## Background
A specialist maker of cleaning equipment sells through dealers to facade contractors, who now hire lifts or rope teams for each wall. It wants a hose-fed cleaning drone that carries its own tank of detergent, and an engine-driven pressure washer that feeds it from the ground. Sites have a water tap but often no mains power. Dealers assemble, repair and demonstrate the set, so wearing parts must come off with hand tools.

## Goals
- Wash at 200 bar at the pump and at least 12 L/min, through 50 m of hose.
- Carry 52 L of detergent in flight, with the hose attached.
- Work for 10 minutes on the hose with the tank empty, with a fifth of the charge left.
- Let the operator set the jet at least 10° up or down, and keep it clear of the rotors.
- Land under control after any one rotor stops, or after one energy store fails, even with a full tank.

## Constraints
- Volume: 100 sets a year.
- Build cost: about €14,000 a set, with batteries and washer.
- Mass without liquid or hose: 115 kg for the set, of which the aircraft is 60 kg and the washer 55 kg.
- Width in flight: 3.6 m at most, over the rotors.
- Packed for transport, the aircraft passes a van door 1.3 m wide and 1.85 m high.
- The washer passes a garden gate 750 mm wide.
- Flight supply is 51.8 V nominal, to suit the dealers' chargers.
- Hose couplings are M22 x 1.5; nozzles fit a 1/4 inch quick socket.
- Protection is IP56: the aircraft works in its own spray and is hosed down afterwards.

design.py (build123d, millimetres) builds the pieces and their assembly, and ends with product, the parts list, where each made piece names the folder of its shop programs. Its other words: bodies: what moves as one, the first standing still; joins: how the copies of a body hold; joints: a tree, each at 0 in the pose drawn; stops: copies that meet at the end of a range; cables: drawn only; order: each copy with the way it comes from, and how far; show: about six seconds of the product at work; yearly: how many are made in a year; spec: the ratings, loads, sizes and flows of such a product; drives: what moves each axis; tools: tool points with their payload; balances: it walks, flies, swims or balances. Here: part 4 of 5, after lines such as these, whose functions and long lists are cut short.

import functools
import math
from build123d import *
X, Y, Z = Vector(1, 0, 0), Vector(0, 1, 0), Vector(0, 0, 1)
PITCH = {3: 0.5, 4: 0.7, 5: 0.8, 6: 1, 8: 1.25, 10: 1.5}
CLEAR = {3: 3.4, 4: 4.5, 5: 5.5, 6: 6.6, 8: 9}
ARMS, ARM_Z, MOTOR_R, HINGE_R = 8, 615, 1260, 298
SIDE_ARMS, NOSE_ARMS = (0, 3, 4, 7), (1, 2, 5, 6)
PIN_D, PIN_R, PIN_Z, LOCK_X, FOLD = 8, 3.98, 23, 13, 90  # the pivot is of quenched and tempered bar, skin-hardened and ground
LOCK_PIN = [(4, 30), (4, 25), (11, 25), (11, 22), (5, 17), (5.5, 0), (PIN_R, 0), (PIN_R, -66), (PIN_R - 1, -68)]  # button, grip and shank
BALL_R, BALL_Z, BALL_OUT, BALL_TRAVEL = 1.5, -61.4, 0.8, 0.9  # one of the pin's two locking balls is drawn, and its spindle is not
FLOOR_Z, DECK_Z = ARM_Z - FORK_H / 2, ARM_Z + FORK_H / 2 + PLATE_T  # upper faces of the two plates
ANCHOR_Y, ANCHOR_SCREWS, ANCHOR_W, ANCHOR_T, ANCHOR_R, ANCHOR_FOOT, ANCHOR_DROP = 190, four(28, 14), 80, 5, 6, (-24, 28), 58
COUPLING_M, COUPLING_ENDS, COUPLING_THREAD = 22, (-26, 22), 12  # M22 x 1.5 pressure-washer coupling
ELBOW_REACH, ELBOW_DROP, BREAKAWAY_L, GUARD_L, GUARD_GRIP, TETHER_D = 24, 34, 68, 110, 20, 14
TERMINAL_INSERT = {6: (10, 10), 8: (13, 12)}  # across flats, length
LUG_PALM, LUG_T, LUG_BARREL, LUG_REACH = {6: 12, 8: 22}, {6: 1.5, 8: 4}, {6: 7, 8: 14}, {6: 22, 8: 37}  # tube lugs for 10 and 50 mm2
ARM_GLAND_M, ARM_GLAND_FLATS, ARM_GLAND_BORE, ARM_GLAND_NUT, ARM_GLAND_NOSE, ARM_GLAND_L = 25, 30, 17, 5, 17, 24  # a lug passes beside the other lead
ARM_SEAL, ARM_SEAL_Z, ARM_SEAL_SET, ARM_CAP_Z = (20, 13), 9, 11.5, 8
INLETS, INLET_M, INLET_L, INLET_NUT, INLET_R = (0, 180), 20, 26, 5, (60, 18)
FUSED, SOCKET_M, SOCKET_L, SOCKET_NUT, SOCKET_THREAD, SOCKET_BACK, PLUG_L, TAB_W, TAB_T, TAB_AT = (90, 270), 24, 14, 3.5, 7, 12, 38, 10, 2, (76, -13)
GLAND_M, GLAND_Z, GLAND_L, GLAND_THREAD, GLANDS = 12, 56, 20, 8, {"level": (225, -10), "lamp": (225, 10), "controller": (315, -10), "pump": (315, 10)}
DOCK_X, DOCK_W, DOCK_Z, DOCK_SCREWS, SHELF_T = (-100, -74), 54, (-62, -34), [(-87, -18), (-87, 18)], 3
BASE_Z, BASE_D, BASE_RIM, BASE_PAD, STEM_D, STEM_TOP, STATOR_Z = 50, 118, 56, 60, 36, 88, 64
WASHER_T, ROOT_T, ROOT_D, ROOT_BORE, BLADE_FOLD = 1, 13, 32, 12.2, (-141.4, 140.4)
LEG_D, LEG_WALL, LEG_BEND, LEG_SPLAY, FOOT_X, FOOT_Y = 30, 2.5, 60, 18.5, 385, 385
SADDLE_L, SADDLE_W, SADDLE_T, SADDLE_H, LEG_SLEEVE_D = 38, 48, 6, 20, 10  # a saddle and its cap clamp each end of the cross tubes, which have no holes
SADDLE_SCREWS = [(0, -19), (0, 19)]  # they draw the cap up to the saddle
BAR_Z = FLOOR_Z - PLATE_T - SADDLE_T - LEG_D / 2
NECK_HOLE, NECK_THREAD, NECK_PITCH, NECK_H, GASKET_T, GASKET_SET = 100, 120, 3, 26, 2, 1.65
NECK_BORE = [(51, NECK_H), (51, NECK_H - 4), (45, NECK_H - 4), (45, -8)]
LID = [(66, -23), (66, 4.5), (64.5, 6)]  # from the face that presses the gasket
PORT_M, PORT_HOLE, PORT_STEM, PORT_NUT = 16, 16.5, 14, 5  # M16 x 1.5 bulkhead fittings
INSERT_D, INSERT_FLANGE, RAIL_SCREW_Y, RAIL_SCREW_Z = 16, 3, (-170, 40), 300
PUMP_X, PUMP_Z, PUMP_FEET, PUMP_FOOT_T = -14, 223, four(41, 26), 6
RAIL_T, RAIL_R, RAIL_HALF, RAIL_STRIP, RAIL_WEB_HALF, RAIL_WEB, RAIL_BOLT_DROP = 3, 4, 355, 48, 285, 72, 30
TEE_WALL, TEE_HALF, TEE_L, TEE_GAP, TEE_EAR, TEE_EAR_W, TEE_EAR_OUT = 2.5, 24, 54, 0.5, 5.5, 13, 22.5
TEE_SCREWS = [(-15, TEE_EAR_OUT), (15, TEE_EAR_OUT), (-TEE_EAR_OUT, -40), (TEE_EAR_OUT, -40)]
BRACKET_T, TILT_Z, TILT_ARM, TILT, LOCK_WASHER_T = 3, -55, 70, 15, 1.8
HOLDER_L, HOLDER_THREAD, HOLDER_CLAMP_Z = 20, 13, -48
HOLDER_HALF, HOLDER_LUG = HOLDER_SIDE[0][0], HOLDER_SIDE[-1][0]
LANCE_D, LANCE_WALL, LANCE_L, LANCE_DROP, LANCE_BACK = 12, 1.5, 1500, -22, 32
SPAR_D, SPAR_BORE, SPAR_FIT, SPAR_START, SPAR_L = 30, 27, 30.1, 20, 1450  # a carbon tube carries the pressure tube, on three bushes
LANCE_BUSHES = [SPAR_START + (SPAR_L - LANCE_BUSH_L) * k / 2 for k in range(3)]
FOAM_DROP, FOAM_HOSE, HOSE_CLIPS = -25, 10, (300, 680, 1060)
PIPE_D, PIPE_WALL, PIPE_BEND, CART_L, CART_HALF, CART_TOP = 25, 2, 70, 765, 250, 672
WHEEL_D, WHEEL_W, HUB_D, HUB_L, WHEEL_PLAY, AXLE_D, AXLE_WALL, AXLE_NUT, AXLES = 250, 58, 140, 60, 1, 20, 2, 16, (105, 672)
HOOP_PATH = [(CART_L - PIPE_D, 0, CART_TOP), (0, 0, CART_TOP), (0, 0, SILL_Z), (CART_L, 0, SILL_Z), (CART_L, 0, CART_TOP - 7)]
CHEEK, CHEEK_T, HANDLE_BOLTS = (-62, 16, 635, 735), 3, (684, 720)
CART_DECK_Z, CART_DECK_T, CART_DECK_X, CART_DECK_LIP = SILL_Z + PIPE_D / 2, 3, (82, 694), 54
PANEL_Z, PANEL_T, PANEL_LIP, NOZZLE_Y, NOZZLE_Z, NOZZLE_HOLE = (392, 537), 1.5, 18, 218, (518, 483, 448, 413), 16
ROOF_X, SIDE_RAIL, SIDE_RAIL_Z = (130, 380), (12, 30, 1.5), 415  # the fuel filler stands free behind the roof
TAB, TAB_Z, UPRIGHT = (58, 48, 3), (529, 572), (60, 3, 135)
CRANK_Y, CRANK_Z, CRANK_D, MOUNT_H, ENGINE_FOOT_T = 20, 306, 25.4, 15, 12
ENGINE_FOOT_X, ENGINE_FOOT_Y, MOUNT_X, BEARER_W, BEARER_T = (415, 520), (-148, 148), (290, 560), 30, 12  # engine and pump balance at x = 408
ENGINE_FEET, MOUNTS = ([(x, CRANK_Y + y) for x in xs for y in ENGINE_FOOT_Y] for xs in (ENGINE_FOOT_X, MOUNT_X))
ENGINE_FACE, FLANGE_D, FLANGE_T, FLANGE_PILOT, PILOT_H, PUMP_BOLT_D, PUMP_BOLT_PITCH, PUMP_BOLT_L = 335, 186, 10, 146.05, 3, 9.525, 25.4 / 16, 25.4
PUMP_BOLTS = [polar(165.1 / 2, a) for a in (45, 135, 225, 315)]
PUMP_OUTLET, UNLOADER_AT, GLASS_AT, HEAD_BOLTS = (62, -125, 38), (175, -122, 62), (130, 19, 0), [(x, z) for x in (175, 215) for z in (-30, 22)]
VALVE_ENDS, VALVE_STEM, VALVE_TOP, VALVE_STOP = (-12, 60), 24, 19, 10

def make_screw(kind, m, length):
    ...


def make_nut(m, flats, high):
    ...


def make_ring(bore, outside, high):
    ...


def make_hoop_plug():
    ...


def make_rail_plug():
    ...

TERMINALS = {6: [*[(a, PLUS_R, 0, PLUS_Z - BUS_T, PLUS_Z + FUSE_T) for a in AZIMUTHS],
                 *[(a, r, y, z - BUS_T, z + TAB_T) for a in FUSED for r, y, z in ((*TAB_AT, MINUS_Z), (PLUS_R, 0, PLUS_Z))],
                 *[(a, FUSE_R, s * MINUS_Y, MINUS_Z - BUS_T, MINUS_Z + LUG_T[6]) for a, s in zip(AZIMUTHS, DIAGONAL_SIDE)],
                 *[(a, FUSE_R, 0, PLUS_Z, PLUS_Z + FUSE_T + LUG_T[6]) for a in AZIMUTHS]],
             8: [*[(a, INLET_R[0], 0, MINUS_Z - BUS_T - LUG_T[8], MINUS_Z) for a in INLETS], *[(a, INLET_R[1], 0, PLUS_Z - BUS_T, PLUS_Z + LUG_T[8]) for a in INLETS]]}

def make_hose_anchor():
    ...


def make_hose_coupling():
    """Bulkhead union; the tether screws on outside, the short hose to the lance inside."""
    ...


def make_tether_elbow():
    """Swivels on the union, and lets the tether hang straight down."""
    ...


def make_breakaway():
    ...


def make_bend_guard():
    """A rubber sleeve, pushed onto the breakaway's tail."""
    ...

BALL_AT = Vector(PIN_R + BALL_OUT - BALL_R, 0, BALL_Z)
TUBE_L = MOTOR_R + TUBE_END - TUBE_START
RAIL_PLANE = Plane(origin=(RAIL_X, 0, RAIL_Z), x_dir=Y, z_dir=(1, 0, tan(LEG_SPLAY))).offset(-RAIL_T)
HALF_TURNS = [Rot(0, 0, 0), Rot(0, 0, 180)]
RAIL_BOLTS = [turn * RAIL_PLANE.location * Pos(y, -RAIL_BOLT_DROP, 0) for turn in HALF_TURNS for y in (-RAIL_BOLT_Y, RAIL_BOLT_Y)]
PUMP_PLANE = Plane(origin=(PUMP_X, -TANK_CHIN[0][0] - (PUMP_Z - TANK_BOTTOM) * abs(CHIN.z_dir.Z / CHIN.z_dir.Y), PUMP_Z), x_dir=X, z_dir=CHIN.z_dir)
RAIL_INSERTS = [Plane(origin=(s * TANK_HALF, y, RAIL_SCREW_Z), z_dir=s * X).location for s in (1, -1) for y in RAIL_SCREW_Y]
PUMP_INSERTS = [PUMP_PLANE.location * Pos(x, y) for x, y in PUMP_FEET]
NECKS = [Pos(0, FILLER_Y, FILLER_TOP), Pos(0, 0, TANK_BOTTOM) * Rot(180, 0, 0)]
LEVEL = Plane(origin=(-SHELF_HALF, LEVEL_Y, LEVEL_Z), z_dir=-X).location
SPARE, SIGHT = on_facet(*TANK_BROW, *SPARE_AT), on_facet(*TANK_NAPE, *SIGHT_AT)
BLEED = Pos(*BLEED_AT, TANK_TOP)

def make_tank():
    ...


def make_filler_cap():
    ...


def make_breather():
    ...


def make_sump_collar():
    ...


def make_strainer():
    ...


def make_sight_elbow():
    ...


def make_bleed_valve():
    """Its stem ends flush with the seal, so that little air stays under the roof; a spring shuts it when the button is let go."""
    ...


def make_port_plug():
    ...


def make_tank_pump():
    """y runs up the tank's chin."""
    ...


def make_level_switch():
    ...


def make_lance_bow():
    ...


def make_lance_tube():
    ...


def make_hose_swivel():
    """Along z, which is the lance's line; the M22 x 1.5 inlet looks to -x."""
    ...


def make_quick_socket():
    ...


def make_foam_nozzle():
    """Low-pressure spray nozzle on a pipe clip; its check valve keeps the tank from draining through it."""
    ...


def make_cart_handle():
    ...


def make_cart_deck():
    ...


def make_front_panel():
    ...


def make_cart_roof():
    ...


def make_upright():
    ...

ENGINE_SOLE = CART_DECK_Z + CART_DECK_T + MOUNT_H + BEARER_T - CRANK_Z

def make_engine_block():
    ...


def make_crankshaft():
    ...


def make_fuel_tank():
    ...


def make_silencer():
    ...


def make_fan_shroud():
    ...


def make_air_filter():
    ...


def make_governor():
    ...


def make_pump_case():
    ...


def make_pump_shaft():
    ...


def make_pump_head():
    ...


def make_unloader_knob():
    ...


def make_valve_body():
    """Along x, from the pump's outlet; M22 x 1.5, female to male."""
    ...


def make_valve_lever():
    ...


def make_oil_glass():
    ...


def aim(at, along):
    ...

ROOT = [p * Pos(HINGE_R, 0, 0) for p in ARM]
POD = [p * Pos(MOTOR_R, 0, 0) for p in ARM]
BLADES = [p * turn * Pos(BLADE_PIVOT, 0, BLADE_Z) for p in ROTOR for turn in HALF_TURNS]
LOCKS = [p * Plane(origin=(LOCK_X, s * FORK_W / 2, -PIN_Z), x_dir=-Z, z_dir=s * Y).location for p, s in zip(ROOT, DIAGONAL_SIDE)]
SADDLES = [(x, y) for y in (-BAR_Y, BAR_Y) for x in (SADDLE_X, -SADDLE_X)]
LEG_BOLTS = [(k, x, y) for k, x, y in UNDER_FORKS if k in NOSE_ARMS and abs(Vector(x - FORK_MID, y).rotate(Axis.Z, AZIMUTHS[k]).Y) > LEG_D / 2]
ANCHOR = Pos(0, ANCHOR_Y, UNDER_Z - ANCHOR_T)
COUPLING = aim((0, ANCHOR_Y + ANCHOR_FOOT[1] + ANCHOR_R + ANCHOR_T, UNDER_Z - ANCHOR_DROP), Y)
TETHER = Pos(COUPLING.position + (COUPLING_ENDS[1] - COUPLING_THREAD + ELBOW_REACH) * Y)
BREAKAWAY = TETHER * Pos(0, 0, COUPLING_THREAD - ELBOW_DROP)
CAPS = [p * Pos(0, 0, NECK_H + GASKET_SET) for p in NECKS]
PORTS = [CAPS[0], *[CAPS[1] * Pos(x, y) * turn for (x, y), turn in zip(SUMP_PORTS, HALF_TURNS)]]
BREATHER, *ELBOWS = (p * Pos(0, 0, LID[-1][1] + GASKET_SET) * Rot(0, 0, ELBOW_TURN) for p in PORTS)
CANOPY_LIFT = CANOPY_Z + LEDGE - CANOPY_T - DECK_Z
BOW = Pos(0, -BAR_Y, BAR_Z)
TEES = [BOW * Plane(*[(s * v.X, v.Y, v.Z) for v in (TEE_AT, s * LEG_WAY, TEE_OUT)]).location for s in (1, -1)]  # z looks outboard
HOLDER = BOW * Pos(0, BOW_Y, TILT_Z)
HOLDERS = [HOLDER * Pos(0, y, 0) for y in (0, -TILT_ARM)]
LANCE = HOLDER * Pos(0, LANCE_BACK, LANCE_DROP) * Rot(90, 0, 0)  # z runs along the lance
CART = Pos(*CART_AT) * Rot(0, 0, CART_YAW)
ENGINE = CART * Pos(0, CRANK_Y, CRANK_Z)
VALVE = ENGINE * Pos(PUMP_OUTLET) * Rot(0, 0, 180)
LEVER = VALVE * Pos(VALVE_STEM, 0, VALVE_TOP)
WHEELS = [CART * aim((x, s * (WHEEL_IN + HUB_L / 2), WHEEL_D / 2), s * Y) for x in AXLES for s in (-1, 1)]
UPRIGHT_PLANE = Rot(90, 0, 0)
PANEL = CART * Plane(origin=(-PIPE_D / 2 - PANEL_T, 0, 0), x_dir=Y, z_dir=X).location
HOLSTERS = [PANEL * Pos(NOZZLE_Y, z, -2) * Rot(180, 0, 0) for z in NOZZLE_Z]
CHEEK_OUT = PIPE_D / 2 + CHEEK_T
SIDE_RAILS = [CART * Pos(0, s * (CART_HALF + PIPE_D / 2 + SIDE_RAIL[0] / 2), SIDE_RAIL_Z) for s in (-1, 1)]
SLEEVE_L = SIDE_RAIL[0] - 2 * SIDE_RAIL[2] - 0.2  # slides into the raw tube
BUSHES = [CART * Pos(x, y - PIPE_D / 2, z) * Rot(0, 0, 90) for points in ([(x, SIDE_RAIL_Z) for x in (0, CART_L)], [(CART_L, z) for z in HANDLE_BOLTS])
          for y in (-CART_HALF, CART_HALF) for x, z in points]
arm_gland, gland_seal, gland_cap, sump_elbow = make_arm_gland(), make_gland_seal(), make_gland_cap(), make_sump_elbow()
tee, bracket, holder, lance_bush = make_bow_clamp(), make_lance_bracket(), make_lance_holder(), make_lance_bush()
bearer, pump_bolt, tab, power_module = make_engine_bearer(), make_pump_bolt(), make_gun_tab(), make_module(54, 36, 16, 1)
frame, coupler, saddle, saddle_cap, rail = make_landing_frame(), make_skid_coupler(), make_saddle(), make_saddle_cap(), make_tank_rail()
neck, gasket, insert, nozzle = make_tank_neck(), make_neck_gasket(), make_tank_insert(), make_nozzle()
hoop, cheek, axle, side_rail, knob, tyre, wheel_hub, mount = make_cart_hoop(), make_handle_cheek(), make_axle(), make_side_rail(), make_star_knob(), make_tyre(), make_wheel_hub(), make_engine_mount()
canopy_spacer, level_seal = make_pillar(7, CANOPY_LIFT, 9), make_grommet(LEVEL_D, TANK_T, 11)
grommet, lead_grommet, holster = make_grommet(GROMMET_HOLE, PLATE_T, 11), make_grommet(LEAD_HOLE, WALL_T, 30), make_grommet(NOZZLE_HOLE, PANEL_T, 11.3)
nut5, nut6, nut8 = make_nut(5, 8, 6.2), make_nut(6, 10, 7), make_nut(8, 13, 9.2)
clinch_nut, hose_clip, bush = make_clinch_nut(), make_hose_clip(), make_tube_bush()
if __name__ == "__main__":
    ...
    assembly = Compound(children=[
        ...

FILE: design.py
        *[Pos(x, y, BAR_Z - LEG_D / 2 - SADDLE_T) * saddle_cap for x, y in SADDLES],  # Saddle cap
        *[aim((x + a, y + b, BAR_Z - LEG_D / 2 - SADDLE_T), -Z) * make_screw("cap", 5, 35) for x, y in SADDLES for a, b in SADDLE_SCREWS],  # Saddle screw
        *[ROOT[k] * aim((x, y, BAR_Z - LEG_D / 2 - SADDLE_T - ARM_Z), -Z) * make_screw("cap", 5, 55) for k, x, y in LEG_BOLTS],  # Leg bolt
        *[turn * RAIL_PLANE.location * rail for turn in HALF_TURNS],  # Tank rail
        *[p * Pos(0, 0, RAIL_T) * make_ring(CLEAR[6], LEG_SLEEVE_D, LEG_D) for p in RAIL_BOLTS],  # Leg sleeve
        *[p * Pos(0, 0, RAIL_T + LEG_D) * make_ring(6.4, 12, 1.6) for p in RAIL_BOLTS],  # Rail washer
        *[p * Pos(0, 0, RAIL_T + LEG_D + 1.6) * make_screw("button", 6, 45) for p in RAIL_BOLTS],  # Rail bolt
        *[p * Rot(180, 0, 0) * nut6 for p in RAIL_BOLTS],  # Rail nut
        Pos() * make_tank(),  # Tank-1
        *[p * insert for p in RAIL_INSERTS + PUMP_INSERTS],  # Tank insert
        *[p * Pos(0, 0, INSERT_FLANGE + RAIL_T) * make_screw("button", 6, 16) for p in RAIL_INSERTS],  # Tank screw
        *[p * Pos(0, 0, INSERT_FLANGE + PUMP_FOOT_T) * make_screw("button", 6, 20) for p in PUMP_INSERTS],  # Pump screw
        *[p * neck for p in NECKS],  # Tank neck
        *[p * Pos(0, 0, NECK_H - (GASKET_T - GASKET_SET) / 2) * gasket for p in NECKS],  # Neck gasket
        NECKS[0] * Pos(0, 0, NECK_BORE[1][1]) * make_strainer(),  # Strainer-1
        CAPS[0] * make_filler_cap(),  # Filler cap-1
        CAPS[1] * make_sump_collar(),  # Sump collar-1
        BREATHER * make_breather(),  # Breather-1
        *[p * sump_elbow for p in ELBOWS],  # Sump elbow
        *[p * Pos(0, 0, -(GASKET_T + GASKET_SET) / 2) * make_ring(PORT_M, 22, GASKET_T) for p in (BREATHER, *ELBOWS)],  # Port seal
        *[p * Pos(0, 0, -PORT_NUT) * make_nut(PORT_M, 22, PORT_NUT) for p in PORTS],  # Port nut
        PUMP_PLANE.offset(INSERT_FLANGE).location * make_tank_pump(),  # Tank pump-1
        *[p * Rot(180, 0, 0) * level_seal for p in (LEVEL, SIGHT, BLEED)],  # Level seal
        LEVEL * make_level_switch(),  # Level switch-1
        SIGHT * make_sight_elbow(),  # Sight elbow-1
        BLEED * make_bleed_valve(),  # Bleed valve-1
        SPARE * make_port_plug(),  # Port plug-1
        ANCHOR * make_hose_anchor(),  # Hose anchor-1
        *[ANCHOR * aim((x, y, 0), -Z) * make_screw("button", 5, 16) for x, y in ANCHOR_SCREWS],  # Anchor screw
        *[Pos(x, ANCHOR_Y + y, FLOOR_Z) * nut5 for x, y in ANCHOR_SCREWS],  # Anchor nut
        COUPLING * make_hose_coupling(),  # Hose coupling-1
        COUPLING * Pos(0, 0, -ANCHOR_T - 7) * make_nut(COUPLING_M, 27, 7),  # Coupling nut-1
        TETHER * make_tether_elbow(),  # Tether elbow-1
        BREAKAWAY * make_breakaway(),  # Breakaway-1
        BREAKAWAY * Pos(0, 0, -BREAKAWAY_L) * make_bend_guard(),  # Bend guard-1
        BOW * make_lance_bow(),  # Lance bow-1
        *[p * Rot(0, a, 0) * tee for a in (0, 180) for p in TEES],  # Bow clamp
        *[p * aim((x, y, -TEE_EAR), -Z) * make_screw("button", 5, 20) for p in TEES for x, y in TEE_SCREWS],  # Bow screw
        *[p * Pos(x, y, TEE_EAR) * nut5 for p in TEES for x, y in TEE_SCREWS],  # Bow nut
        *[HOLDER * Plane.YZ.offset(x).location * bracket for x in (HOLDER_HALF, -HOLDER_HALF - BRACKET_T)],  # Lance bracket
        *[p * holder for p in HOLDERS],  # Lance holder
        *[p * aim((-HOLDER_LUG, 0, HOLDER_CLAMP_Z), -X) * make_screw("cap", 5, 20) for p in HOLDERS],  # Holder screw
        *[p * aim((s * (HOLDER_HALF + BRACKET_T), 0, 0), s * X) * make_ring(6.5, 10.8, LOCK_WASHER_T) for s in (1, -1) for p in HOLDERS],  # Tilt washer
        *[p * aim((s * (HOLDER_HALF + BRACKET_T + LOCK_WASHER_T), 0, 0), s * X) * make_screw("cap", 6, 16) for s in (1, -1) for p in HOLDERS],  # Tilt screw
        LANCE * Pos(0, 0, SPAR_START) * make_ring(SPAR_BORE, SPAR_D, SPAR_L),  # Lance spar-1
        *[LANCE * Pos(0, 0, z) * lance_bush for z in LANCE_BUSHES],  # Lance bush
        LANCE * Rot(0, -90, 0) * make_lance_tube(),  # Lance tube-1
        LANCE * make_hose_swivel(),  # Hose swivel-1
        LANCE * Pos(0, 0, LANCE_L) * make_quick_socket(),  # Quick socket-1
        LANCE * Pos(0, 0, LANCE_L + 28) * nozzle,  # Lance nozzle-1
        LANCE * Pos(0, 0, LANCE_L - 70) * make_foam_nozzle(),  # Detergent nozzle-1
        *[LANCE * Pos(0, 0, z) * hose_clip for z in HOSE_CLIPS],  # Hose clip
        *[CART * Pos(0, y, 0) * hoop for y in (-CART_HALF, CART_HALF)],  # Cart hoop
        CART * Pos(0, 0, CART_DECK_Z) * make_cart_deck(),  # Cart deck-1
        *[CART * Pos(x, 0, WHEEL_D / 2) * axle for x in AXLES],  # Axle
        *[p * Pos(0, 0, HUB_L / 2 + WHEEL_PLAY - AXLE_NUT) * make_ring(8, AXLE_D - 2 * AXLE_WALL - 0.1, AXLE_NUT) for p in WHEELS],  # Axle nut
        PANEL * make_front_panel(),  # Front panel-1
        CART * Pos(0, 0, CART_TOP + PIPE_D / 2) * make_cart_roof(),  # Cart roof-1
        *[CART * Pos(CART_L, y + d, 0) * UPRIGHT_PLANE * cheek for y in (-CART_HALF, CART_HALF) for d in (-PIPE_D / 2, CHEEK_OUT)],  # Handle cheek
        *[CART * Pos(x, -CART_HALF - PIPE_D / 2, z) * Rot(0, a, 0) * UPRIGHT_PLANE * tab for x, z, a in zip((0, CART_L), TAB_Z, (0, 180))],  # Gun tab
        CART * Pos(UPRIGHT[2], CART_HALF, CART_DECK_Z + CART_DECK_T) * UPRIGHT_PLANE * make_upright(),  # Upright-1
        CART * make_cart_handle(),  # Cart handle-1
        *[p * bush for p in BUSHES],  # Tube bush
        *[CART * aim((CART_L, s * (CART_HALF - CHEEK_OUT), z), -s * Y) * make_screw("button", 6, 40) for z in HANDLE_BOLTS for s in (-1, 1)],  # Handle bolt
        *[CART * aim((CART_L, s * (CART_HALF + CHEEK_OUT), HANDLE_BOLTS[0]), s * Y) * nut6 for s in (-1, 1)],  # Handle nut
        *[CART * aim((CART_L, s * (CART_HALF + CHEEK_OUT), HANDLE_BOLTS[1]), s * Y) * knob for s in (-1, 1)],  # Handle knob
        *[p * side_rail for p in SIDE_RAILS],  # Side rail
        *[p * aim((x, -SLEEVE_L / 2, 0), Y) * make_ring(CLEAR[6], 12, SLEEVE_L) for p in SIDE_RAILS for x in (0, CART_L)],  # Crush sleeve
        *[p * end * make_rail_plug() for p in SIDE_RAILS for end in (Pos(-PIPE_D / 2, 0, 0) * HALF_TURNS[1], Pos(CART_L + PIPE_D / 2, 0, 0))],  # Rail plug
        *[CART * Pos(0, y, 0) * aim(HOOP_PATH[0], X) * make_hoop_plug() for y in (-CART_HALF, CART_HALF)],  # Hoop plug
        *[CART * aim((x, s * (CART_HALF + PIPE_D / 2 + SIDE_RAIL[0]), SIDE_RAIL_Z), s * Y) * make_screw("cap", 6, 45) for s in (-1, 1) for x in (0, CART_L)],  # Side bolt
        *[CART * aim((x, s * (CART_HALF - PIPE_D / 2), SIDE_RAIL_Z), -s * Y) * nut6 for s in (-1, 1) for x in (0, CART_L)],  # Side nut
        *[p * tyre for p in WHEELS],  # Tyre
        *[p * wheel_hub for p in WHEELS],  # Wheel hub
        *[p * Pos(0, 0, HUB_L / 2 + WHEEL_PLAY) * make_ring(8.4, 24, 2) for p in WHEELS],  # Axle washer
        *[p * Pos(0, 0, HUB_L / 2 + WHEEL_PLAY + 2) * make_screw("hex", 8, 16) for p in WHEELS],  # Axle screw
        *[CART * Pos(x, y, CART_DECK_Z + CART_DECK_T) * mount for x, y in MOUNTS],  # Engine mount
        *[CART * aim((x, y, CART_DECK_Z), -Z) * nut8 for x, y in MOUNTS],  # Mount nut
        *[ENGINE * Pos(0, y, ENGINE_SOLE - BEARER_T / 2) * bearer for y in ENGINE_FOOT_Y],  # Engine bearer
        *[CART * Pos(x, y, CRANK_Z + ENGINE_SOLE + z) * make_screw("hex", 8, 20) for points, z in ((ENGINE_FEET, ENGINE_FOOT_T), (MOUNTS, 0)) for x, y in points],  # Engine screw
        ENGINE * make_engine_block(),  # Engine block-1
        ENGINE * make_crankshaft(),  # Crankshaft-1
        ENGINE * make_fuel_tank(),  # Fuel tank-1
        ENGINE * make_silencer(),  # Silencer-1
        ENGINE * make_fan_shroud(),  # Fan shroud-1
        ENGINE * make_air_filter(),  # Air filter-1
        ENGINE * make_governor(),  # Governor-1
        ENGINE * make_pump_case(),  # Pump case-1
        ENGINE * make_pump_shaft(),  # Pump shaft-1
        ENGINE * make_pump_head(),  # Pump head-1
        ENGINE * Pos(UNLOADER_AT) * make_unloader_knob(),  # Unloader knob-1
        ENGINE * aim(GLASS_AT, -X) * make_oil_glass(),  # Oil glass-1
        VALVE * make_valve_body(),  # Valve body-1
        LEVER * make_valve_lever(),  # Valve lever-1
        *[ENGINE * aim((ENGINE_FACE - FLANGE_T, y, z), -X) * pump_bolt for y, z in PUMP_BOLTS],  # Pump bolt
        *[ENGINE * aim((x, -126, z), -Y) * make_screw("cap", 8, 80) for x, z in HEAD_BOLTS],  # Head bolt
        *[PANEL * Pos(NOZZLE_Y, z) * holster for z in NOZZLE_Z],  # Nozzle grommet
        HOLSTERS[0] * nozzle,  # Red nozzle-1
        HOLSTERS[1] * nozzle,  # Yellow nozzle-1
        HOLSTERS[2] * nozzle,  # Green nozzle-1
        HOLSTERS[3] * nozzle,  # Black nozzle-1
    ])


# The product
def made(name, material, finish, **more):
    return {name: {"folder": name.lower().replace(" ", "_"), "material": material, "finish": finish, **more}}


def bought(name, sold_as, finish=None, material=None, grams=None, **more):
    facts = {"bought": sold_as, "finish": finish, "material": material, "grams": grams, **more}
    return {name: {k: v for k, v in facts.items() if v is not None}}


def thread(male, d, start, end, pitch=None):
    return {"male": male, "d": d, "pitch": pitch or PITCH[d], "from": list(start), "to": list(end)}


def pillar_threads(high, depth):
    return [thread(False, 4, (0, 0, 0), (0, 0, depth)), thread(False, 4, (0, 0, high), (0, 0, high - depth))]


def some(name, first, last=None):
    return [f"{name}-{n}" for n in range(first, (last or first) + 1)]


def of_arm(k, *kinds):
    """The copies that belong to arm k; a kind is a name, or a name and the number an arm has."""
    pairs = [(kind, 1) if isinstance(kind, str) else kind for kind in kinds]
    return [copy for name, n in pairs for copy in some(name, k * n + 1, (k + 1) * n)]


def blade_name(b, shot="blade"):
    k = b // 2
    return f"{'CW' if k % 2 else 'CCW'} {shot}-{k // 2 * 2 + b % 2 + 1}"


def at(place, x=0, y=0, z=0):
    return [round(v, 3) for v in (place * Pos(x, y, z)).position]


def way(place, x=0, y=0, z=0):
    return [round(v, 5) for v in (place * Pos(x, y, z)).position - place.position]


def put(copies, direction, travel, place=Pos()):
    return {"put": [copies] if isinstance(copies, str) else copies, "from": way(place, *direction), "travel": travel}


def lead_in(copies, place, *moves):
    return {"put": [copies] if isinstance(copies, str) else copies, "path": [way(place, *move) for move in moves]}


def group(name, first, *steps):
    return {"group": name, "steps": [{"put": [first] if isinstance(first, str) else first}, *steps]}


def hinge(name, on, moves, place, axis, **more):
    return {"name": name, "type": "hinge", "on": on, "moves": moves, "at": at(place), "axis": way(place, *axis), **more}


def cable(d, finish, *runs):
    """A run is a body, a place, and points given in that place, each with its direction if it has one."""
    return {"d": d, "finish": finish, "through": [[body, at(place, *p[:3]), *([way(place, *p[3])] if len(p) > 3 else [])] for body, place, *points in runs for p in points]}


ALU, SHEET_ALU, STAINLESS = "aluminium 6061-T6", "aluminium 5052-H32", "stainless steel 304"
TEAL, VIOLET, BLACK, RED, SILVER = "#5cc0cc anodised aluminium", "#8f72c8 plastic", "#262626 plastic", "#e01e26 paint", "#dcdde0 paint"
ARM_GLAND = "cable gland M25 x 1.5, IP68, with slit seal for 6 + 6 + 3"
MOTOR = "frameless outrunner motor kit 11320, 100 rpm/V, 14S, 92 A, 150 A for seconds"
BALL_PIN = "stainless ball-lock pin 8 x 60 with push button and lanyard, 38 kN in double shear"
CARBON = "#d2d3d6 plastic"
SINGLE = "air-cooled single-cylinder motor 420 cm3, 13 hp, recoil start"
TRIPLEX = "triplex plunger pump 14 L/min 200 bar, hollow 1 inch shaft, with unloader, relief and thermal valves"
BALL_VALVE = "high-pressure ball valve 3/8 inch, 350 bar, M22 x 1.5 ends"
WHEEL = "solid wheel 250 x 58, plain bore 20"
ENGINE_PARTS = ["Engine block-1", "Crankshaft-1", "Fuel tank-1", "Silencer-1", "Fan shroud-1", "Air filter-1", "Governor-1"]
PUMP_PARTS = ["Pump case-1", "Pump shaft-1", "Pump head-1", "Unloader knob-1", "Oil glass-1"]
TIPS = ["Red nozzle-1", "Yellow nozzle-1", "Green nozzle-1", "Black nozzle-1"]
EACH = range(ARMS)
NECK_THREADS = [thread(True, NECK_THREAD, (0, 0, 0), (0, 0, NECK_H), NECK_PITCH)]
LID_THREADS = [thread(False, NECK_THREAD, (0, 0, -6), (0, 0, LID[0][1]), NECK_PITCH)]
PORT_THREADS = [thread(True, PORT_M, (0, 0, 0), (0, 0, -PORT_STEM), 1.5)]
CASE_INSERTS = some("Board insert", 1, 4) + some("Case insert", 1, 12)
TERMINAL_INSERTS = some("Busbar insert", 1, len(TERMINALS[6])) + some("Inlet insert", 1, len(TERMINALS[8]))
AVIONICS = ["Flight controller-1", *some("Power module", 1, 2), "CAN hub-1", "Radio-1"]
LOCK_OUT = 1 - LOCK_PIN[-1][1]

PIECES = {
    **made("Lower plate", ALU, "aluminium"), **made("Upper plate", ALU, "aluminium"),
    **made("Root fork", ALU, "aluminium"), **made("Root cover", "PA12", "#dcdde0 plastic"), **made("Battery guide", "PP", "#2e2e2e plastic"),
    **made("Standoff", ALU, "aluminium"), **made("Carrier post", ALU, "aluminium"), **made("Side wall", SHEET_ALU, TEAL), **made("Busbar", "copper", "tinned copper"),
    **made("Plus busbar", "copper", "tinned copper"), **made("Power case", "PA12", BLACK), **made("Case lid", "PC", "clear"), **made("Case seal", "foam", "black rubber"),  # closed-cell EPDM, self-adhesive
    **made("Hub board", "FR4", "green"), **made("Canopy", "ASA", "#3fb0c4 plastic"), **made("Nose panel", "PA12", "#dcdde0 plastic"),
    **made("Mast foot", ALU, "#3a3a3a anodised aluminium"), **made("Mast", ALU, "#3a3a3a anodised aluminium"), **made("Battery carrier", ALU, "aluminium"),
    **made("Arm socket", ALU, "aluminium"), **made("Pivot pin", "stainless steel 420", "stainless steel"),
    **made("Lead bush", ALU, "aluminium"), **made("Motor pod", "aluminium 6063-T6", TEAL), **made("End cap", "PC", VIOLET), **made("Nozzle boss", "acetal (POM)", "#dcdde0 plastic"),
    **made("Controller box", ALU, TEAL), **made("Box lid", SHEET_ALU, TEAL), **made("Motor base", ALU, TEAL), **made("Rotor cap", ALU, TEAL),
    **made("Motor shaft", "stainless steel 420", "stainless steel"), **made("Bearing spacer", ALU, "aluminium"),
    **made("Blade clamp", "aluminium 7075-T6", "#333333 anodised aluminium"), **made("Clamp plate", "aluminium 7075-T6", "#333333 anodised aluminium"),
    **{k: v for name in ("CCW blade", "CW blade", "CCW core", "CW core") for k, v in made(name, "PA6-GF30", "#333333 plastic").items()},
    **made("Landing frame", ALU, "aluminium"), **made("Skid coupler", ALU, "aluminium"), **made("Tank rail", SHEET_ALU, "aluminium"),
    **made("Saddle", "aluminium 6063-T6", "aluminium"), **made("Saddle cap", "aluminium 6063-T6", "aluminium"),
    **made("Tank", "HDPE", "#707070 plastic"), **made("Tank neck", "HDPE", "#707070 plastic", threads=NECK_THREADS), **made("Neck gasket", "rubber EPDM", "black rubber"),
    **made("Filler cap", "PP", VIOLET, threads=LID_THREADS), **made("Sump collar", "PP", "#b4a4d8 plastic", threads=LID_THREADS),
    **made("Hose anchor", SHEET_ALU, "aluminium"), **made("Lance bracket", SHEET_ALU, "aluminium"), **made("Lance holder", ALU, "aluminium"), **made("Lance tube", STAINLESS, "stainless steel"),
    **made("Lance bow", ALU, "aluminium"), **made("Lance bush", ALU, "aluminium"), **made("Engine bearer", ALU, "aluminium"),
    **{k: v for material, names in ((ALU, ("Cart hoop", "Axle", "Cart handle", "Tube bush", "Side rail")),
                                    (SHEET_ALU, ("Cart deck", "Front panel", "Cart roof", "Handle cheek", "Gun tab", "Upright")))
       for name in names for k, v in made(name, material, "aluminium").items()},

    **{name: {"bought": size, "finish": "stainless steel"} for name, size in {  # A2; screws without a nylon nut or lock washer go in with thread lock, which is not listed as a join
        "Fork screw": "ISO7380 M5x14", "Standoff screw": "ISO7380 M4x12", "Case screw": "ISO7380 M4x8", "Busbar screw": "ISO7380 M6x16", "Board screw": "ISO7380 M3x8", "Canopy screw": "ISO7380 M4x10",
        "Spacer screw": "ISO7380 M4x10", "Battery nut": "CLINCH M5", "Plug screw": "ISO7380 M4x10", "Controller screw": "ISO7380 M3x12", "Pump screw": "ISO7380 M6x20",
        "Nose screw": "TAPPING 2.9x9.5", "Mast nut": "ISO4035 M12x1", "Antenna nut": "ISO4035 M6", "Carrier screw": "ISO7380 M4x12", "Pivot clip": "DIN6799 6",
        "Cross bolt": "ISO7380 M5x60", "Cross nut": "ISO7040 M5", "Pod screw": "ISO4762 M5x20", "Cap screw": "ISO7380 M3x10", "Boss screw": "ISO7380 M4x12",
        "Box screw": "ISO10642 M4x12", "Lid screw": "ISO7380 M3x8", "Motor screw": "ISO4762 M4x35",
        "Shaft clip": "DIN6799 8", "Clamp screw": "ISO7380 M4x12", "Blade screw": "ISO10642 M6x16", "Leg bolt": "ISO4762 M5x55", "Saddle screw": "ISO4762 M5x35", "Rail washer": "ISO7089 M6",
        "Fork dowel": "ISO2338 6x10", "Motor dowel": "ISO2338 4x20", "Rest screw": "ISO4026 M6x10", "Bow screw": "ISO7380 M5x20", "Bow nut": "ISO7040 M5",
        "Rail bolt": "ISO7380 M6x45", "Rail nut": "ISO7040 M6", "Tank screw": "ISO7380 M6x16", "Anchor screw": "ISO7380 M5x16", "Anchor nut": "ISO7040 M5",
        "Tilt screw": "ISO4762 M6x16", "Holder screw": "ISO4762 M5x20", "Handle bolt": "ISO7380 M6x40", "Handle nut": "ISO7040 M6", "Side nut": "ISO7040 M6",
        "Inlet screw": "ISO7380 M8x20", "Mount nut": "ISO7040 M8", "Engine screw": "ISO4017 M8x20", "Head bolt": "ISO4762 M8x80"}.items()},
    **bought("Bearing outer", "BEARING 6001"), **bought("Bearing inner", "BEARING 6001"),  # 6001-2RS; the seals are not drawn
    **bought("Tilt washer", "wedge lock washer M6, 6.5 x 10.8 x 1.8", "stainless steel", "stainless steel", 1), **bought("Crush sleeve", "spacer sleeve 6.6 x 12, cut to 8.8", "stainless steel", "stainless steel", 5),
    **bought("Rail plug", "tube plug 30 x 12", "#c8c8c8 plastic", "LDPE", 1), **bought("Hoop plug", "tube plug 25", "#c8c8c8 plastic", "LDPE", 2),
    **{k: v for name, m, grams in (("Busbar insert", 6, 5), ("Inlet insert", 8, 10))
       for k, v in bought(name, f"hexagon spacer M{m} x {TERMINAL_INSERT[m][1]}, tapped through", "brass", "brass", grams, threads=[thread(False, m, (0, 0, 0), (0, 0, TERMINAL_INSERT[m][1]))]).items()},
    **bought("Busbar washer", "conical spring washer DIN 6796 M6, 6.4 x 14 x 1.5, free height 2", "zinc steel", "spring steel", 1.4),
    **bought("Inlet washer", "conical spring washer DIN 6796 M8, 8.4 x 18 x 2, free height 2.6", "zinc steel", "spring steel", 3.1),
    **bought("Arm lug", "tube cable lug 10 mm2, M6", "tinned copper", "copper", 4.5), **bought("Inlet lug", "tube cable lug 50 mm2, M8", "tinned copper", "copper", 35),
    **bought("Case insert", "INSERT M4x6"), **bought("Board insert", "INSERT M3x6"),
    **bought("Pump bolt", "hexagon bolt 3/8-16 UNC x 1", "zinc steel", "steel", 22, threads=[thread(True, PUMP_BOLT_D, (0, 0, 0), (0, 0, -PUMP_BOLT_L), PUMP_BOLT_PITCH)]),
    **bought("Arm tube", f"carbon tube 45 x 42, supplied cut to {TUBE_L} and drilled", CARBON, "carbon fibre", 318), **bought("Lance spar", "carbon tube 30 x 27 x 1450", CARBON, "carbon fibre", 302),
    **bought("Lock pin", BALL_PIN, "stainless steel", "stainless steel", 44), **bought("Lock ball", BALL_PIN, "stainless steel", "stainless steel", 0.1),
    **bought("Hinge bush", "slit strain-relief bush 21, for 6 + 6 + 3", "black rubber", "rubber", 6), **bought("Leg sleeve", "spacer sleeve 6.6 x 10 x 30", "aluminium", "aluminium", 4),
    **bought("Bow clamp", "half of a split tee clamp for 30 mm tube", "aluminium", "aluminium", 38),
    **bought("Bearing spring", "wave spring 12.4 x 16, free height 2.5, 50 N at 1.2", "stainless steel", "stainless steel", 0.5),
    **bought("Phase bush", "three-pole plug 150 A with 7 mm pins at 12 pitch, IP67, 39 x 15", BLACK, "PBT-GF30", 26),
    **bought("Level seal", "tank grommet 16 x 11", "black rubber", "rubber EPDM", 2),
    **bought("Blade washer", "acetal thrust washer 12.4 x 28 x 1", "#303030 plastic", "acetal (POM)", 0.7), **bought("Blade spring", "nested wave spring 14 x 20, free height 3, 150 N at 1.5", "stainless steel", "stainless steel", 1),
    **bought("Side bolt", "ISO4762 M6x45", "#303030 stainless steel", "stainless steel"), **bought("Axle screw", "ISO4017 M8x16", "#303030 stainless steel", "stainless steel"),
    **bought("Axle washer", "large washer ISO 7093 M8", "#303030 stainless steel", "stainless steel", 6),
    **bought("Axle nut", "aluminium weld-in tube nut M8 for 20 x 2 tube", "aluminium", "aluminium", 6, threads=[thread(False, 8, (0, 0, 0), (0, 0, AXLE_NUT))]),
    **bought("Lead grommet", "split grommet 40 x 30", "black rubber", "rubber", 6), **bought("Plate grommet", "grommet 16 x 11", "black rubber", "rubber", 2),
    **bought("Nozzle grommet", "grommet 16 x 11.3", "black rubber", "rubber", 2),
    **bought("Canopy spacer", "hexagon spacer M4 x 24, tapped at both ends", "brass", "brass", 7, threads=pillar_threads(CANOPY_LIFT, 9)),
    **bought("Fused socket", "keyed panel socket M24, two poles 10 A with bolt tabs and 5 A 80 V fuse, IP67", "#f0a820 plastic", "PBT-GF30", 26, threads=[thread(True, SOCKET_M, (0, 0, 0), (SOCKET_L, 0, 0), 1.5)]),
    **bought("Hub plug", "keyed plug M24, two poles 10 A, IP67", "#f0a820 plastic", "PBT-GF30", 22, threads=[thread(False, SOCKET_M, (0, 0, SOCKET_L - SOCKET_THREAD), (0, 0, SOCKET_L), 1.5)]),
    **{k: v for name, m, high, grams in (("Socket nut", SOCKET_M, SOCKET_NUT, 1), ("Arm gland nut", ARM_GLAND_M, ARM_GLAND_NUT, 2), ("Inlet nut", INLET_M, INLET_NUT, 2), ("Gland nut", GLAND_M, 4, 0.5))
       for k, v in bought(name, f"panel nut M{m} x 1.5", BLACK, "PA6", grams, threads=[thread(False, m, (0, 0, 0), (0, 0, high), 1.5)]).items()},
    **{k: v for name, m, grips, grams in (("Case gland", GLAND_M, "3 to 6.5", 4), ("Inlet gland", INLET_M, "7 to 13", 10))
       for k, v in bought(name, f"cable gland M{m} x 1.5, IP68, for {grips}", BLACK, "PA6", grams, threads=[thread(True, m, (0, 0, 0), (0, 0, -GLAND_THREAD), 1.5)]).items()},
    **bought("Arm gland", ARM_GLAND, BLACK, "PA6", 9, threads=[thread(True, ARM_GLAND_M, (0, 0, start), (0, 0, end), 1.5) for start, end in ((0, -GLAND_THREAD), (5, ARM_GLAND_NOSE))]),
    **bought("Gland cap", ARM_GLAND, BLACK, "PA6", 5, threads=[thread(False, ARM_GLAND_M, (0, 0, ARM_CAP_Z), (0, 0, ARM_SEAL_Z + ARM_SEAL_SET), 1.5)]),
    **bought("Gland seal", ARM_GLAND, "black rubber", "rubber EPDM", 4),
    **bought("Arm fuse", "bolt-down fuse MIDI 150 A 70 V", "#c8c8c8 plastic", "copper", 5),
    **bought("Flight controller", "flight controller with inertial sensors, barometer and two supply inputs, 5 V 3 W, IP67", BLACK, "aluminium", 110),
    **bought("Power module", "power module 14S to 5 V 5 A, with fuse and voltage sensor, IP67", BLACK, "aluminium", 45),
    **bought("CAN hub", "CAN hub 5 V, 12 ports, IP67", BLACK, "aluminium", 60), **bought("Radio", "control and video radio 5 V 8 W with fan, IP67", BLACK, "aluminium", 130),
    **bought("Camera", "pilot's camera 5 V 1 W, 14 mm barrel", "#8a8d92 plastic", "aluminium", 8), **bought("Lamp", "LED lamp 12 V 1 W, 14 mm barrel", "#8a8d92 plastic", "aluminium", 8),
    **bought("Satellite receiver", "GNSS receiver with compass, 5 V, 80 mm puck", BLACK, "ABS", 60),
    **bought("Antenna", "rod antenna 2.4 GHz, M6 base", BLACK, "ABS", 12, threads=[thread(True, 6, (0, 0, 0), (0, 0, -7))]),
    **bought("Battery", "lithium battery 14S 51.8 V 28 Ah with protection board, fuse, thermistor, switch and current sensor on CAN, IP67", "#2e2e2e plastic", "ABS", 10000),
    **bought("Battery plug", "blind-mate anti-spark battery plug, two shrouded poles 500 A for 14 mm pins, with screw terminals, and CAN, IP67", BLACK, "PBT-GF30", 140, threads=[thread(False, 4, (x, y, DOCK_Z[0]), (x, y, DOCK_Z[0] + 9)) for x, y in DOCK_SCREWS]),
    **bought("Battery screw", "knurled thumb screw DIN 464 M5 x 10, with nylon locking patch", "#303030 stainless steel", "stainless steel", 12, threads=[thread(True, 5, (0, 0, 0), (0, 0, -10))]),
    **bought("Speed controller", "potted sensorless speed controller 14S 120 A, IP67, with 8 AWG and signal leads 1.3 m long", "#1e4d34 plastic", "FR4", 140),
    **bought("Stator", MOTOR, "copper", "electrical steel", 830), **bought("Magnet ring", MOTOR, "#5cc0cc paint", "steel", 373),
    **bought("Tank insert", "spin-weld boss with blind M6 insert", "#707070 plastic", "HDPE", 10, threads=[thread(False, 6, (0, 0, INSERT_FLANGE), (0, 0, INSERT_FLANGE - 16))]),
    **bought("Strainer", "filler strainer basket 100 mm", "stainless steel", "stainless steel", 45),
    **bought("Breather", "two-way tank vent valve M16 x 1.5, opens at 10 mbar, 20 L/min at 30 mbar", VIOLET, "PA6", 4, threads=PORT_THREADS),
    **bought("Sump elbow", "bulkhead elbow M16 x 1.5, push-in for 10 mm hose", "#e4e4e4 plastic", "PP", 8, threads=PORT_THREADS),
    **bought("Sight elbow", "stem elbow 12 mm, push-in for 10 mm hose", "#e4e4e4 plastic", "PP", 5),
    **bought("Bleed valve", "self-closing push-button bleed valve with 12 mm stem", "#e4e4e4 plastic", "PP", 6), **bought("Port plug", "blanking plug 12 mm", "black rubber", "rubber EPDM", 2),
    **bought("Port seal", "sealing washer 16 x 22 x 2", "black rubber", "rubber EPDM", 1),
    **bought("Port nut", "bulkhead nut M16 x 1.5", "#e4e4e4 plastic", "PP", 2, threads=[thread(False, PORT_M, (0, 0, 0), (0, 0, PORT_NUT), 1.5)]),
    **bought("Tank pump", "brushless diaphragm pump 14S 60 W, 5 L/min 10 bar, with driver", "#e4e4e4 plastic", "PA6", 480),
    **bought("Level switch", "push-in liquid level sensor 12 mm, 5 V", "#e4e4e4 plastic", "PP", 15),
    **bought("Hose coupling", "bulkhead union M22 x 1.5, 350 bar", "stainless steel", "stainless steel", 135,
             threads=[thread(True, COUPLING_M, (0, 0, start), (0, 0, end), 1.5) for start, end in zip((0, 8), COUPLING_ENDS)]),
    **bought("Tether elbow", "high-pressure swivel elbow M22 x 1.5, 350 bar", "stainless steel", "stainless steel", 150,
             threads=[thread(False, COUPLING_M, (0, -ELBOW_REACH, 0), (0, COUPLING_THREAD - ELBOW_REACH, 0), 1.5), thread(True, COUPLING_M, (0, 0, 14 - ELBOW_DROP), (0, 0, -ELBOW_DROP), 1.5)]),
    **bought("Breakaway", "dry-break breakaway coupling M22 x 1.5, 350 bar, parts at 400 N", "stainless steel", "stainless steel", 200, threads=[thread(False, COUPLING_M, (0, 0, 0), (0, 0, -COUPLING_THREAD), 1.5)]),
    **bought("Bend guard", "bend guard for 14 mm hose, 130 long", "#d4d4d6 plastic", "rubber", 36),
    **bought("Coupling nut", "bulkhead nut M22 x 1.5", "stainless steel", "stainless steel", 14, threads=[thread(False, COUPLING_M, (0, 0, 0), (0, 0, 7), 1.5)]),
    **bought("Hose clip", "twin pipe clip 30 and 10", "#c8c8c8 plastic", "PP", 3),
    **bought("Hose swivel", "high-pressure swivel elbow M22 x 1.5 to 12 mm tube, 250 bar", "stainless steel", "stainless steel", 130),
    **bought("Quick socket", "quick socket 1/4 inch to 12 mm tube, 250 bar", "stainless steel", "stainless steel", 65),
    **bought("Lance nozzle", "quick nozzle 1/4 inch, 40 deg", "#e8e8e8 plastic", "stainless steel", 18),
    **bought("Detergent nozzle", "flat-spray nozzle 10 bar with anti-drip check valve and 30 mm pipe clip", "#c8c8c8 plastic", "PP", 12),
    **{k: v for name, degrees, colour in zip(TIPS, (0, 15, 25, 65), ("#d8202a", "#d8b020", "#209a40", "#1c1c1c"))
       for k, v in bought(name[:-2], f"quick nozzle 1/4 inch, {degrees} deg", f"{colour} plastic", "stainless steel", 18).items()},
    **bought("Handle knob", "star knob M6", BLACK, "PA6", 18, threads=[thread(False, 6, (0, 0, 0), (0, 0, 14))]),
    **bought("Tyre", WHEEL, "#b4b8c4 plastic", "rubber", 1300), **bought("Wheel hub", WHEEL, "#e8201c plastic", "PP", 350),
    **bought("Engine mount", "rubber mount 40 x 15, M8 stud and nut", "black rubber", "steel", 55, threads=[thread(True, 8, (0, 0, 0), (0, 0, -14)), thread(False, 8, (0, 0, MOUNT_H), (0, 0, MOUNT_H - 10))]),
    **bought("Engine block", SINGLE, "#b8bcc4 paint", "aluminium", 25000, threads=[thread(False, PUMP_BOLT_D, (ENGINE_FACE, y, z), (ENGINE_FACE + 19, y, z), PUMP_BOLT_PITCH) for y, z in PUMP_BOLTS]),
    **bought("Crankshaft", SINGLE, "steel", "steel", 550), **bought("Fuel tank", SINGLE, RED, "steel", 1600), **bought("Silencer", SINGLE, SILVER, "steel", 1900),
    **bought("Fan shroud", SINGLE, RED, "steel", 2200), **bought("Air filter", SINGLE, "#30283c plastic", "PP", 400), **bought("Governor", SINGLE, "#c8b850 paint", "steel", 200),
    **bought("Pump case", TRIPLEX, SILVER, "aluminium", 2700,
             threads=[*[thread(False, 8, (x, -62, z), (x, -42, z)) for x, z in HEAD_BOLTS], thread(False, 16, GLASS_AT, Vector(GLASS_AT) + 10 * X, 1.5)]),
    **bought("Pump shaft", TRIPLEX, "steel", "steel", 640), **bought("Pump head", TRIPLEX, "brass", "brass", 2900,
             threads=[thread(True, 10, UNLOADER_AT, Vector(UNLOADER_AT) + 20 * Z), thread(True, COUPLING_M, PUMP_OUTLET, Vector(PUMP_OUTLET) + 14 * X, 1.5)]),
    **bought("Unloader knob", TRIPLEX, BLACK, "PA6", 70, threads=[thread(False, 10, (0, 0, 0), (0, 0, 22))]),
    **bought("Oil glass", TRIPLEX, "#d8d040 plastic", "PC", 6, threads=[thread(True, 16, (0, 0, 0), (0, 0, -8), 1.5)]),
    **bought("Valve body", BALL_VALVE, "brass", "brass", 260, threads=[thread(False, COUPLING_M, (VALVE_ENDS[0], 0, 0), (0, 0, 0), 1.5)]),
    **bought("Valve lever", BALL_VALVE, "stainless steel", "stainless steel", 28),
}

BODIES = {
    "hub": ["Lower plate-1"],
    **{f"arm {k + 1}": of_arm(k, "Arm socket", "Arm tube", "Cross bolt", "Cross nut", "Motor pod", ("Pod screw", 2), "End cap", ("Cap screw", 2), "Controller box", ("Box screw", 4),
                              "Speed controller", ("Controller screw", 2), "Box lid", ("Lid screw", 2), "Motor base", ("Motor screw", 4), ("Bearing outer", 2), "Stator", "Phase bush", "Lead bush",
                              "Hinge bush", ("Motor dowel", 2))
       + (of_arm(SIDE_ARMS.index(k), "Nozzle boss", ("Boss screw", 2)) if k in SIDE_ARMS else []) for k in EACH},
    **{f"lock {k + 1}": of_arm(k, "Lock pin") for k in EACH},
    **{f"ball {k + 1}": of_arm(k, "Lock ball") for k in EACH},
    **{f"rotor {k + 1}": of_arm(k, "Rotor cap", "Magnet ring", "Motor shaft", "Shaft clip", "Bearing spring", ("Bearing inner", 2), "Bearing spacer", "Blade clamp", ("Clamp screw", 4), ("Blade spring", 2), ("Blade washer", 2),
                                "Clamp plate", ("Blade screw", 2)) + of_arm(k + ARMS, ("Blade washer", 2)) for k in EACH},
    **{f"blade {b + 1}": [blade_name(b), blade_name(b, "core")] for b in range(2 * ARMS)},
    "lance": [*some("Lance holder", 1, 2), *some("Holder screw", 1, 2), *some("Tilt washer", 1, 4), *some("Tilt screw", 1, 4), "Lance spar-1", *some("Lance bush", 1, 3), "Lance tube-1",
              "Hose swivel-1", "Quick socket-1", "Lance nozzle-1", "Detergent nozzle-1", *some("Hose clip", 1, len(HOSE_CLIPS))],
    "cart": [copy for name, n in {"Cart deck": 1, "Cart hoop": 2, "Axle": 2, "Axle nut": 4, "Tube bush": 8, "Valve body": 1, "Front panel": 1, "Cart roof": 1, "Handle cheek": 4, "Gun tab": 2, "Upright": 1, "Cart handle": 1, "Handle bolt": 4,
                                  "Handle nut": 2, "Handle knob": 2, "Side rail": 2, "Crush sleeve": 4, "Rail plug": 4, "Hoop plug": 2, "Side bolt": 4, "Side nut": 4, "Axle washer": 4, "Axle screw": 4, "Engine mount": 4, "Mount nut": 4,
                                  "Engine bearer": 2, "Engine screw": 8, "Pump bolt": 4, "Head bolt": 4, "Nozzle grommet": 4}.items() for copy in some(name, 1, n)]
    + [copy for copy in ENGINE_PARTS + PUMP_PARTS + TIPS if "shaft" not in copy],
    "valve": ["Valve lever-1"],
    "crank": ["Crankshaft-1", "Pump shaft-1"],
    **{f"wheel {n + 1}": of_arm(n, "Tyre", "Wheel hub") for n in range(4)},
}

JOINS = [
    *[[*of_arm(k, a, b), how] for k in EACH for a, b, how in (
        ("Arm tube", "Arm socket", "glue"), ("Motor pod", "Arm tube", "clamp"), ("Stator", "Motor base", "glue"),
        ("Magnet ring", "Rotor cap", "press"), ("Motor shaft", "Rotor cap", "press"), ("Phase bush", "Motor base", "glue"), ("Lead bush", "Motor pod", "glue"), ("Hinge bush", "Arm socket", "press"))],
    *[[copy, *of_arm(k, seat), how] for k in EACH for kind, seat, how in (
        (("Bearing outer", 2), "Motor base", "press"), (("Motor dowel", 2), "Controller box", "press"), (("Fork dowel", 4), "Root fork", "press"), (("Root cover", 2), "Root fork", "glue")) for copy in of_arm(k, kind)],
    *[[insert, "Power case-1", "glue"] for insert in TERMINAL_INSERTS],
    *[[insert, "Power case-1", "press"] for insert in CASE_INSERTS],  # melted in
    *[[unit, "Upper plate-1", "glue"] for unit in AVIONICS],  # each stands on damping foam tape, which is not drawn
    *[[blade_name(b), blade_name(b, "core"), "overmould"] for b in range(2 * ARMS)],
    ["Case seal-1", "Power case-1", "glue"], ["Bend guard-1", "Breakaway-1", "press"],
    ["Camera-1", "Nose panel-1", "glue"], ["Lamp-1", "Nose panel-1", "glue"], ["Mast-1", "Mast foot-1", "glue"], ["Satellite receiver-1", "Mast-1", "glue"],
    *[[nut, f"Battery carrier-{n // 2 + 3}", "press"] for n, nut in enumerate(some("Battery nut", 1, 4))],
    *[[coupler, frame, "glue"] for coupler in some("Skid coupler", 1, 2) for frame in some("Landing frame", 1, 2)],
    *[[half, f"Landing frame-{n // 2 + 1}", "clamp"] for name in ("Saddle", "Saddle cap") for n, half in enumerate(some(name, 1, 4))],
    *[[sleeve, f"Landing frame-{frame}", "glue"] for sleeve, frame in zip(some("Leg sleeve", 1, 4), (1, 2, 2, 1))],
    *[[half, tube, "clamp"] for half in some("Bow clamp", 1, 4) for tube in ("Landing frame-1", "Lance bow-1")], *[[ear, "Lance bow-1", "weld"] for ear in some("Lance bracket", 1, 2)],
    *[[bush, tube, "glue"] for bush in some("Lance bush", 1, 3) for tube in ("Lance tube-1", "Lance spar-1")],
    *[[fitting, "Tank-1", "weld"] for fitting in some("Tank neck", 1, 2) + some("Tank insert", 1, 8)],  # spin-welded
    ["Level switch-1", "Level seal-1", "press"], ["Sight elbow-1", "Level seal-2", "press"], ["Bleed valve-1", "Level seal-3", "press"],
    *[[seal, "Tank-1", "press"] for seal in (*some("Level seal", 1, 3), "Port plug-1")],
    ["Hose swivel-1", "Lance tube-1", "crimp"], ["Quick socket-1", "Lance tube-1", "crimp"],  # compression fittings, whose ferrules bite into the tube
    ["Lance nozzle-1", "Quick socket-1", "snap"],  # a ring of balls under a sliding sleeve, and an O-ring
    *[[clip, "Lance spar-1", "clamp"] for clip in (*some("Lance holder", 1, 2), "Detergent nozzle-1", *some("Hose clip", 1, len(HOSE_CLIPS)))],
    *[[piece, hoop, "weld"] for piece in ("Cart deck-1", "Front panel-1", "Cart roof-1") for hoop in some("Cart hoop", 1, 2)],  # TIG, as are all welds of the cart
    *[[cheek, f"Cart hoop-{n // 2 + 1}", "weld"] for n, cheek in enumerate(some("Handle cheek", 1, 4))],
    *[[piece, "Cart deck-1", "weld"] for piece in ("Axle-1", "Axle-2", "Upright-1")], *[[tab, "Cart hoop-1", "weld"] for tab in some("Gun tab", 1, 2)],  # the axles inside the deck's lips
    *[[nut, f"Axle-{n // 2 + 1}", "weld"] for n, nut in enumerate(some("Axle nut", 1, 4))],
    *[[bush, f"Cart hoop-{n // 2 + 1}" if n < 4 else "Cart handle-1", "weld"] for n, bush in enumerate(some("Tube bush", 1, 8))],
    *[[plug, f"Side rail-{n // 2 + 1}", "press"] for n, plug in enumerate(some("Rail plug", 1, 4))], *[[f"Hoop plug-{n}", f"Cart hoop-{n}", "press"] for n in (1, 2)],
    *[[tip, holster, "press"] for tip, holster in zip(TIPS, some("Nozzle grommet", 1, 4))],
]


def fold_range(b):
    return list(BLADE_FOLD) if b // 2 % 2 == 0 else [-BLADE_FOLD[1], -BLADE_FOLD[0]]


JOINTS = [
    # The button lets a lock pin's balls sink; then it is drawn out. It pins the arm spread or, in the fork's upper hole, folded
    *[{"name": f"lock {k + 1}", "type": "slide", "on": "hub", "moves": f"lock {k + 1}", "at": at(LOCKS[k]), "axis": way(LOCKS[k], z=1), "range": [0, LOCK_OUT],
       "after": {f"ball {k + 1}": BALL_TRAVEL}, "comes_out": True} for k in EACH],
    *[{"name": f"ball {k + 1}", "type": "slide", "on": f"lock {k + 1}", "moves": f"ball {k + 1}", "at": at(LOCKS[k], *BALL_AT), "axis": way(LOCKS[k], x=-1), "range": [0, BALL_TRAVEL],
       "holds_by": of_arm(k, "Lock pin", "Lock ball")} for k in EACH],
    *[hinge(f"fold {k + 1}", "hub", f"arm {k + 1}", ROOT[k] * Pos(0, 0, PIN_Z), -Y, range=[0, FOLD], after={f"ball {k + 1}": BALL_TRAVEL, f"lock {k + 1}": LOCK_OUT},
            holds_by=of_arm(k, "Lock pin", "Arm socket")) for k in EACH],
    *[hinge(f"rotor {k + 1}", f"arm {k + 1}", f"rotor {k + 1}", POD[k] * Pos(0, 0, STATOR_Z), Z) for k in EACH],
    *[hinge(f"blade {b + 1}", f"rotor {b // 2 + 1}", f"blade {b + 1}", place, Z, range=fold_range(b), holds_by=[f"Blade washer-{b + 1}", blade_name(b)]) for b, place in enumerate(BLADES)],
    hinge("lance tilt", "hub", "lance", HOLDER, -X, range=[-TILT, TILT], holds_by=["Lance holder-1", "Lance bracket-1"]),
    # The cart is a machine of its own, which rolls freely on the floor at the far end of the hose
    {"name": "cart", "type": "slide", "on": "hub", "moves": "cart", "at": at(CART, z=WHEEL_D / 2), "axis": way(CART, x=1), "range": [0, 300], "loose": True},
    hinge("valve", "cart", "valve", LEVER, Z, range=[0, 90], holds_by=["Valve body-1", "Valve lever-1"]),  # open as drawn; shut, the pump runs through its unloader
    hinge("crank", "cart", "crank", ENGINE * Pos(ENGINE_FACE, 0, 0), X),
    *[hinge(f"wheel {n + 1}", "cart", f"wheel {n + 1}", place, Z) for n, place in enumerate(WHEELS)],
]

STOPS = [
    *[{"joint": f"fold {k + 1}", "at": end, "between": of_arm(k, "Arm socket", stop)} for k in EACH for end, stop in ((0, "Rest screw"), (FOLD, "Root fork"))],
    *[{"joint": f"ball {k + 1}", "at": end, "between": of_arm(k, "Lock ball", "Lock pin")} for k in EACH for end in (0, BALL_TRAVEL)],
    *[{"joint": f"lock {k + 1}", "at": 0, "between": of_arm(k, "Lock pin", "Root fork")} for k in EACH],
    *[{"joint": f"blade {b + 1}", "at": end, "between": [blade_name(b), f"Clamp plate-{b // 2 + 1}" if abs(end) == BLADE_FOLD[1] else blade_name(b ^ 1)]}
      for b in range(2 * ARMS) for end in fold_range(b)],
    *[{"joint": "lance tilt", "at": end, "between": ["Tilt screw-2", "Lance bracket-1"]} for end in (-TILT, TILT)],
    *[{"joint": "valve", "at": end, "between": ["Valve lever-1", "Valve body-1"]} for end in (0, 90)],
]


def lug_end(place, m, direction):
    return "hub", place, (LUG_REACH[m], 0, LUG_BARREL[m] / 2, direction)
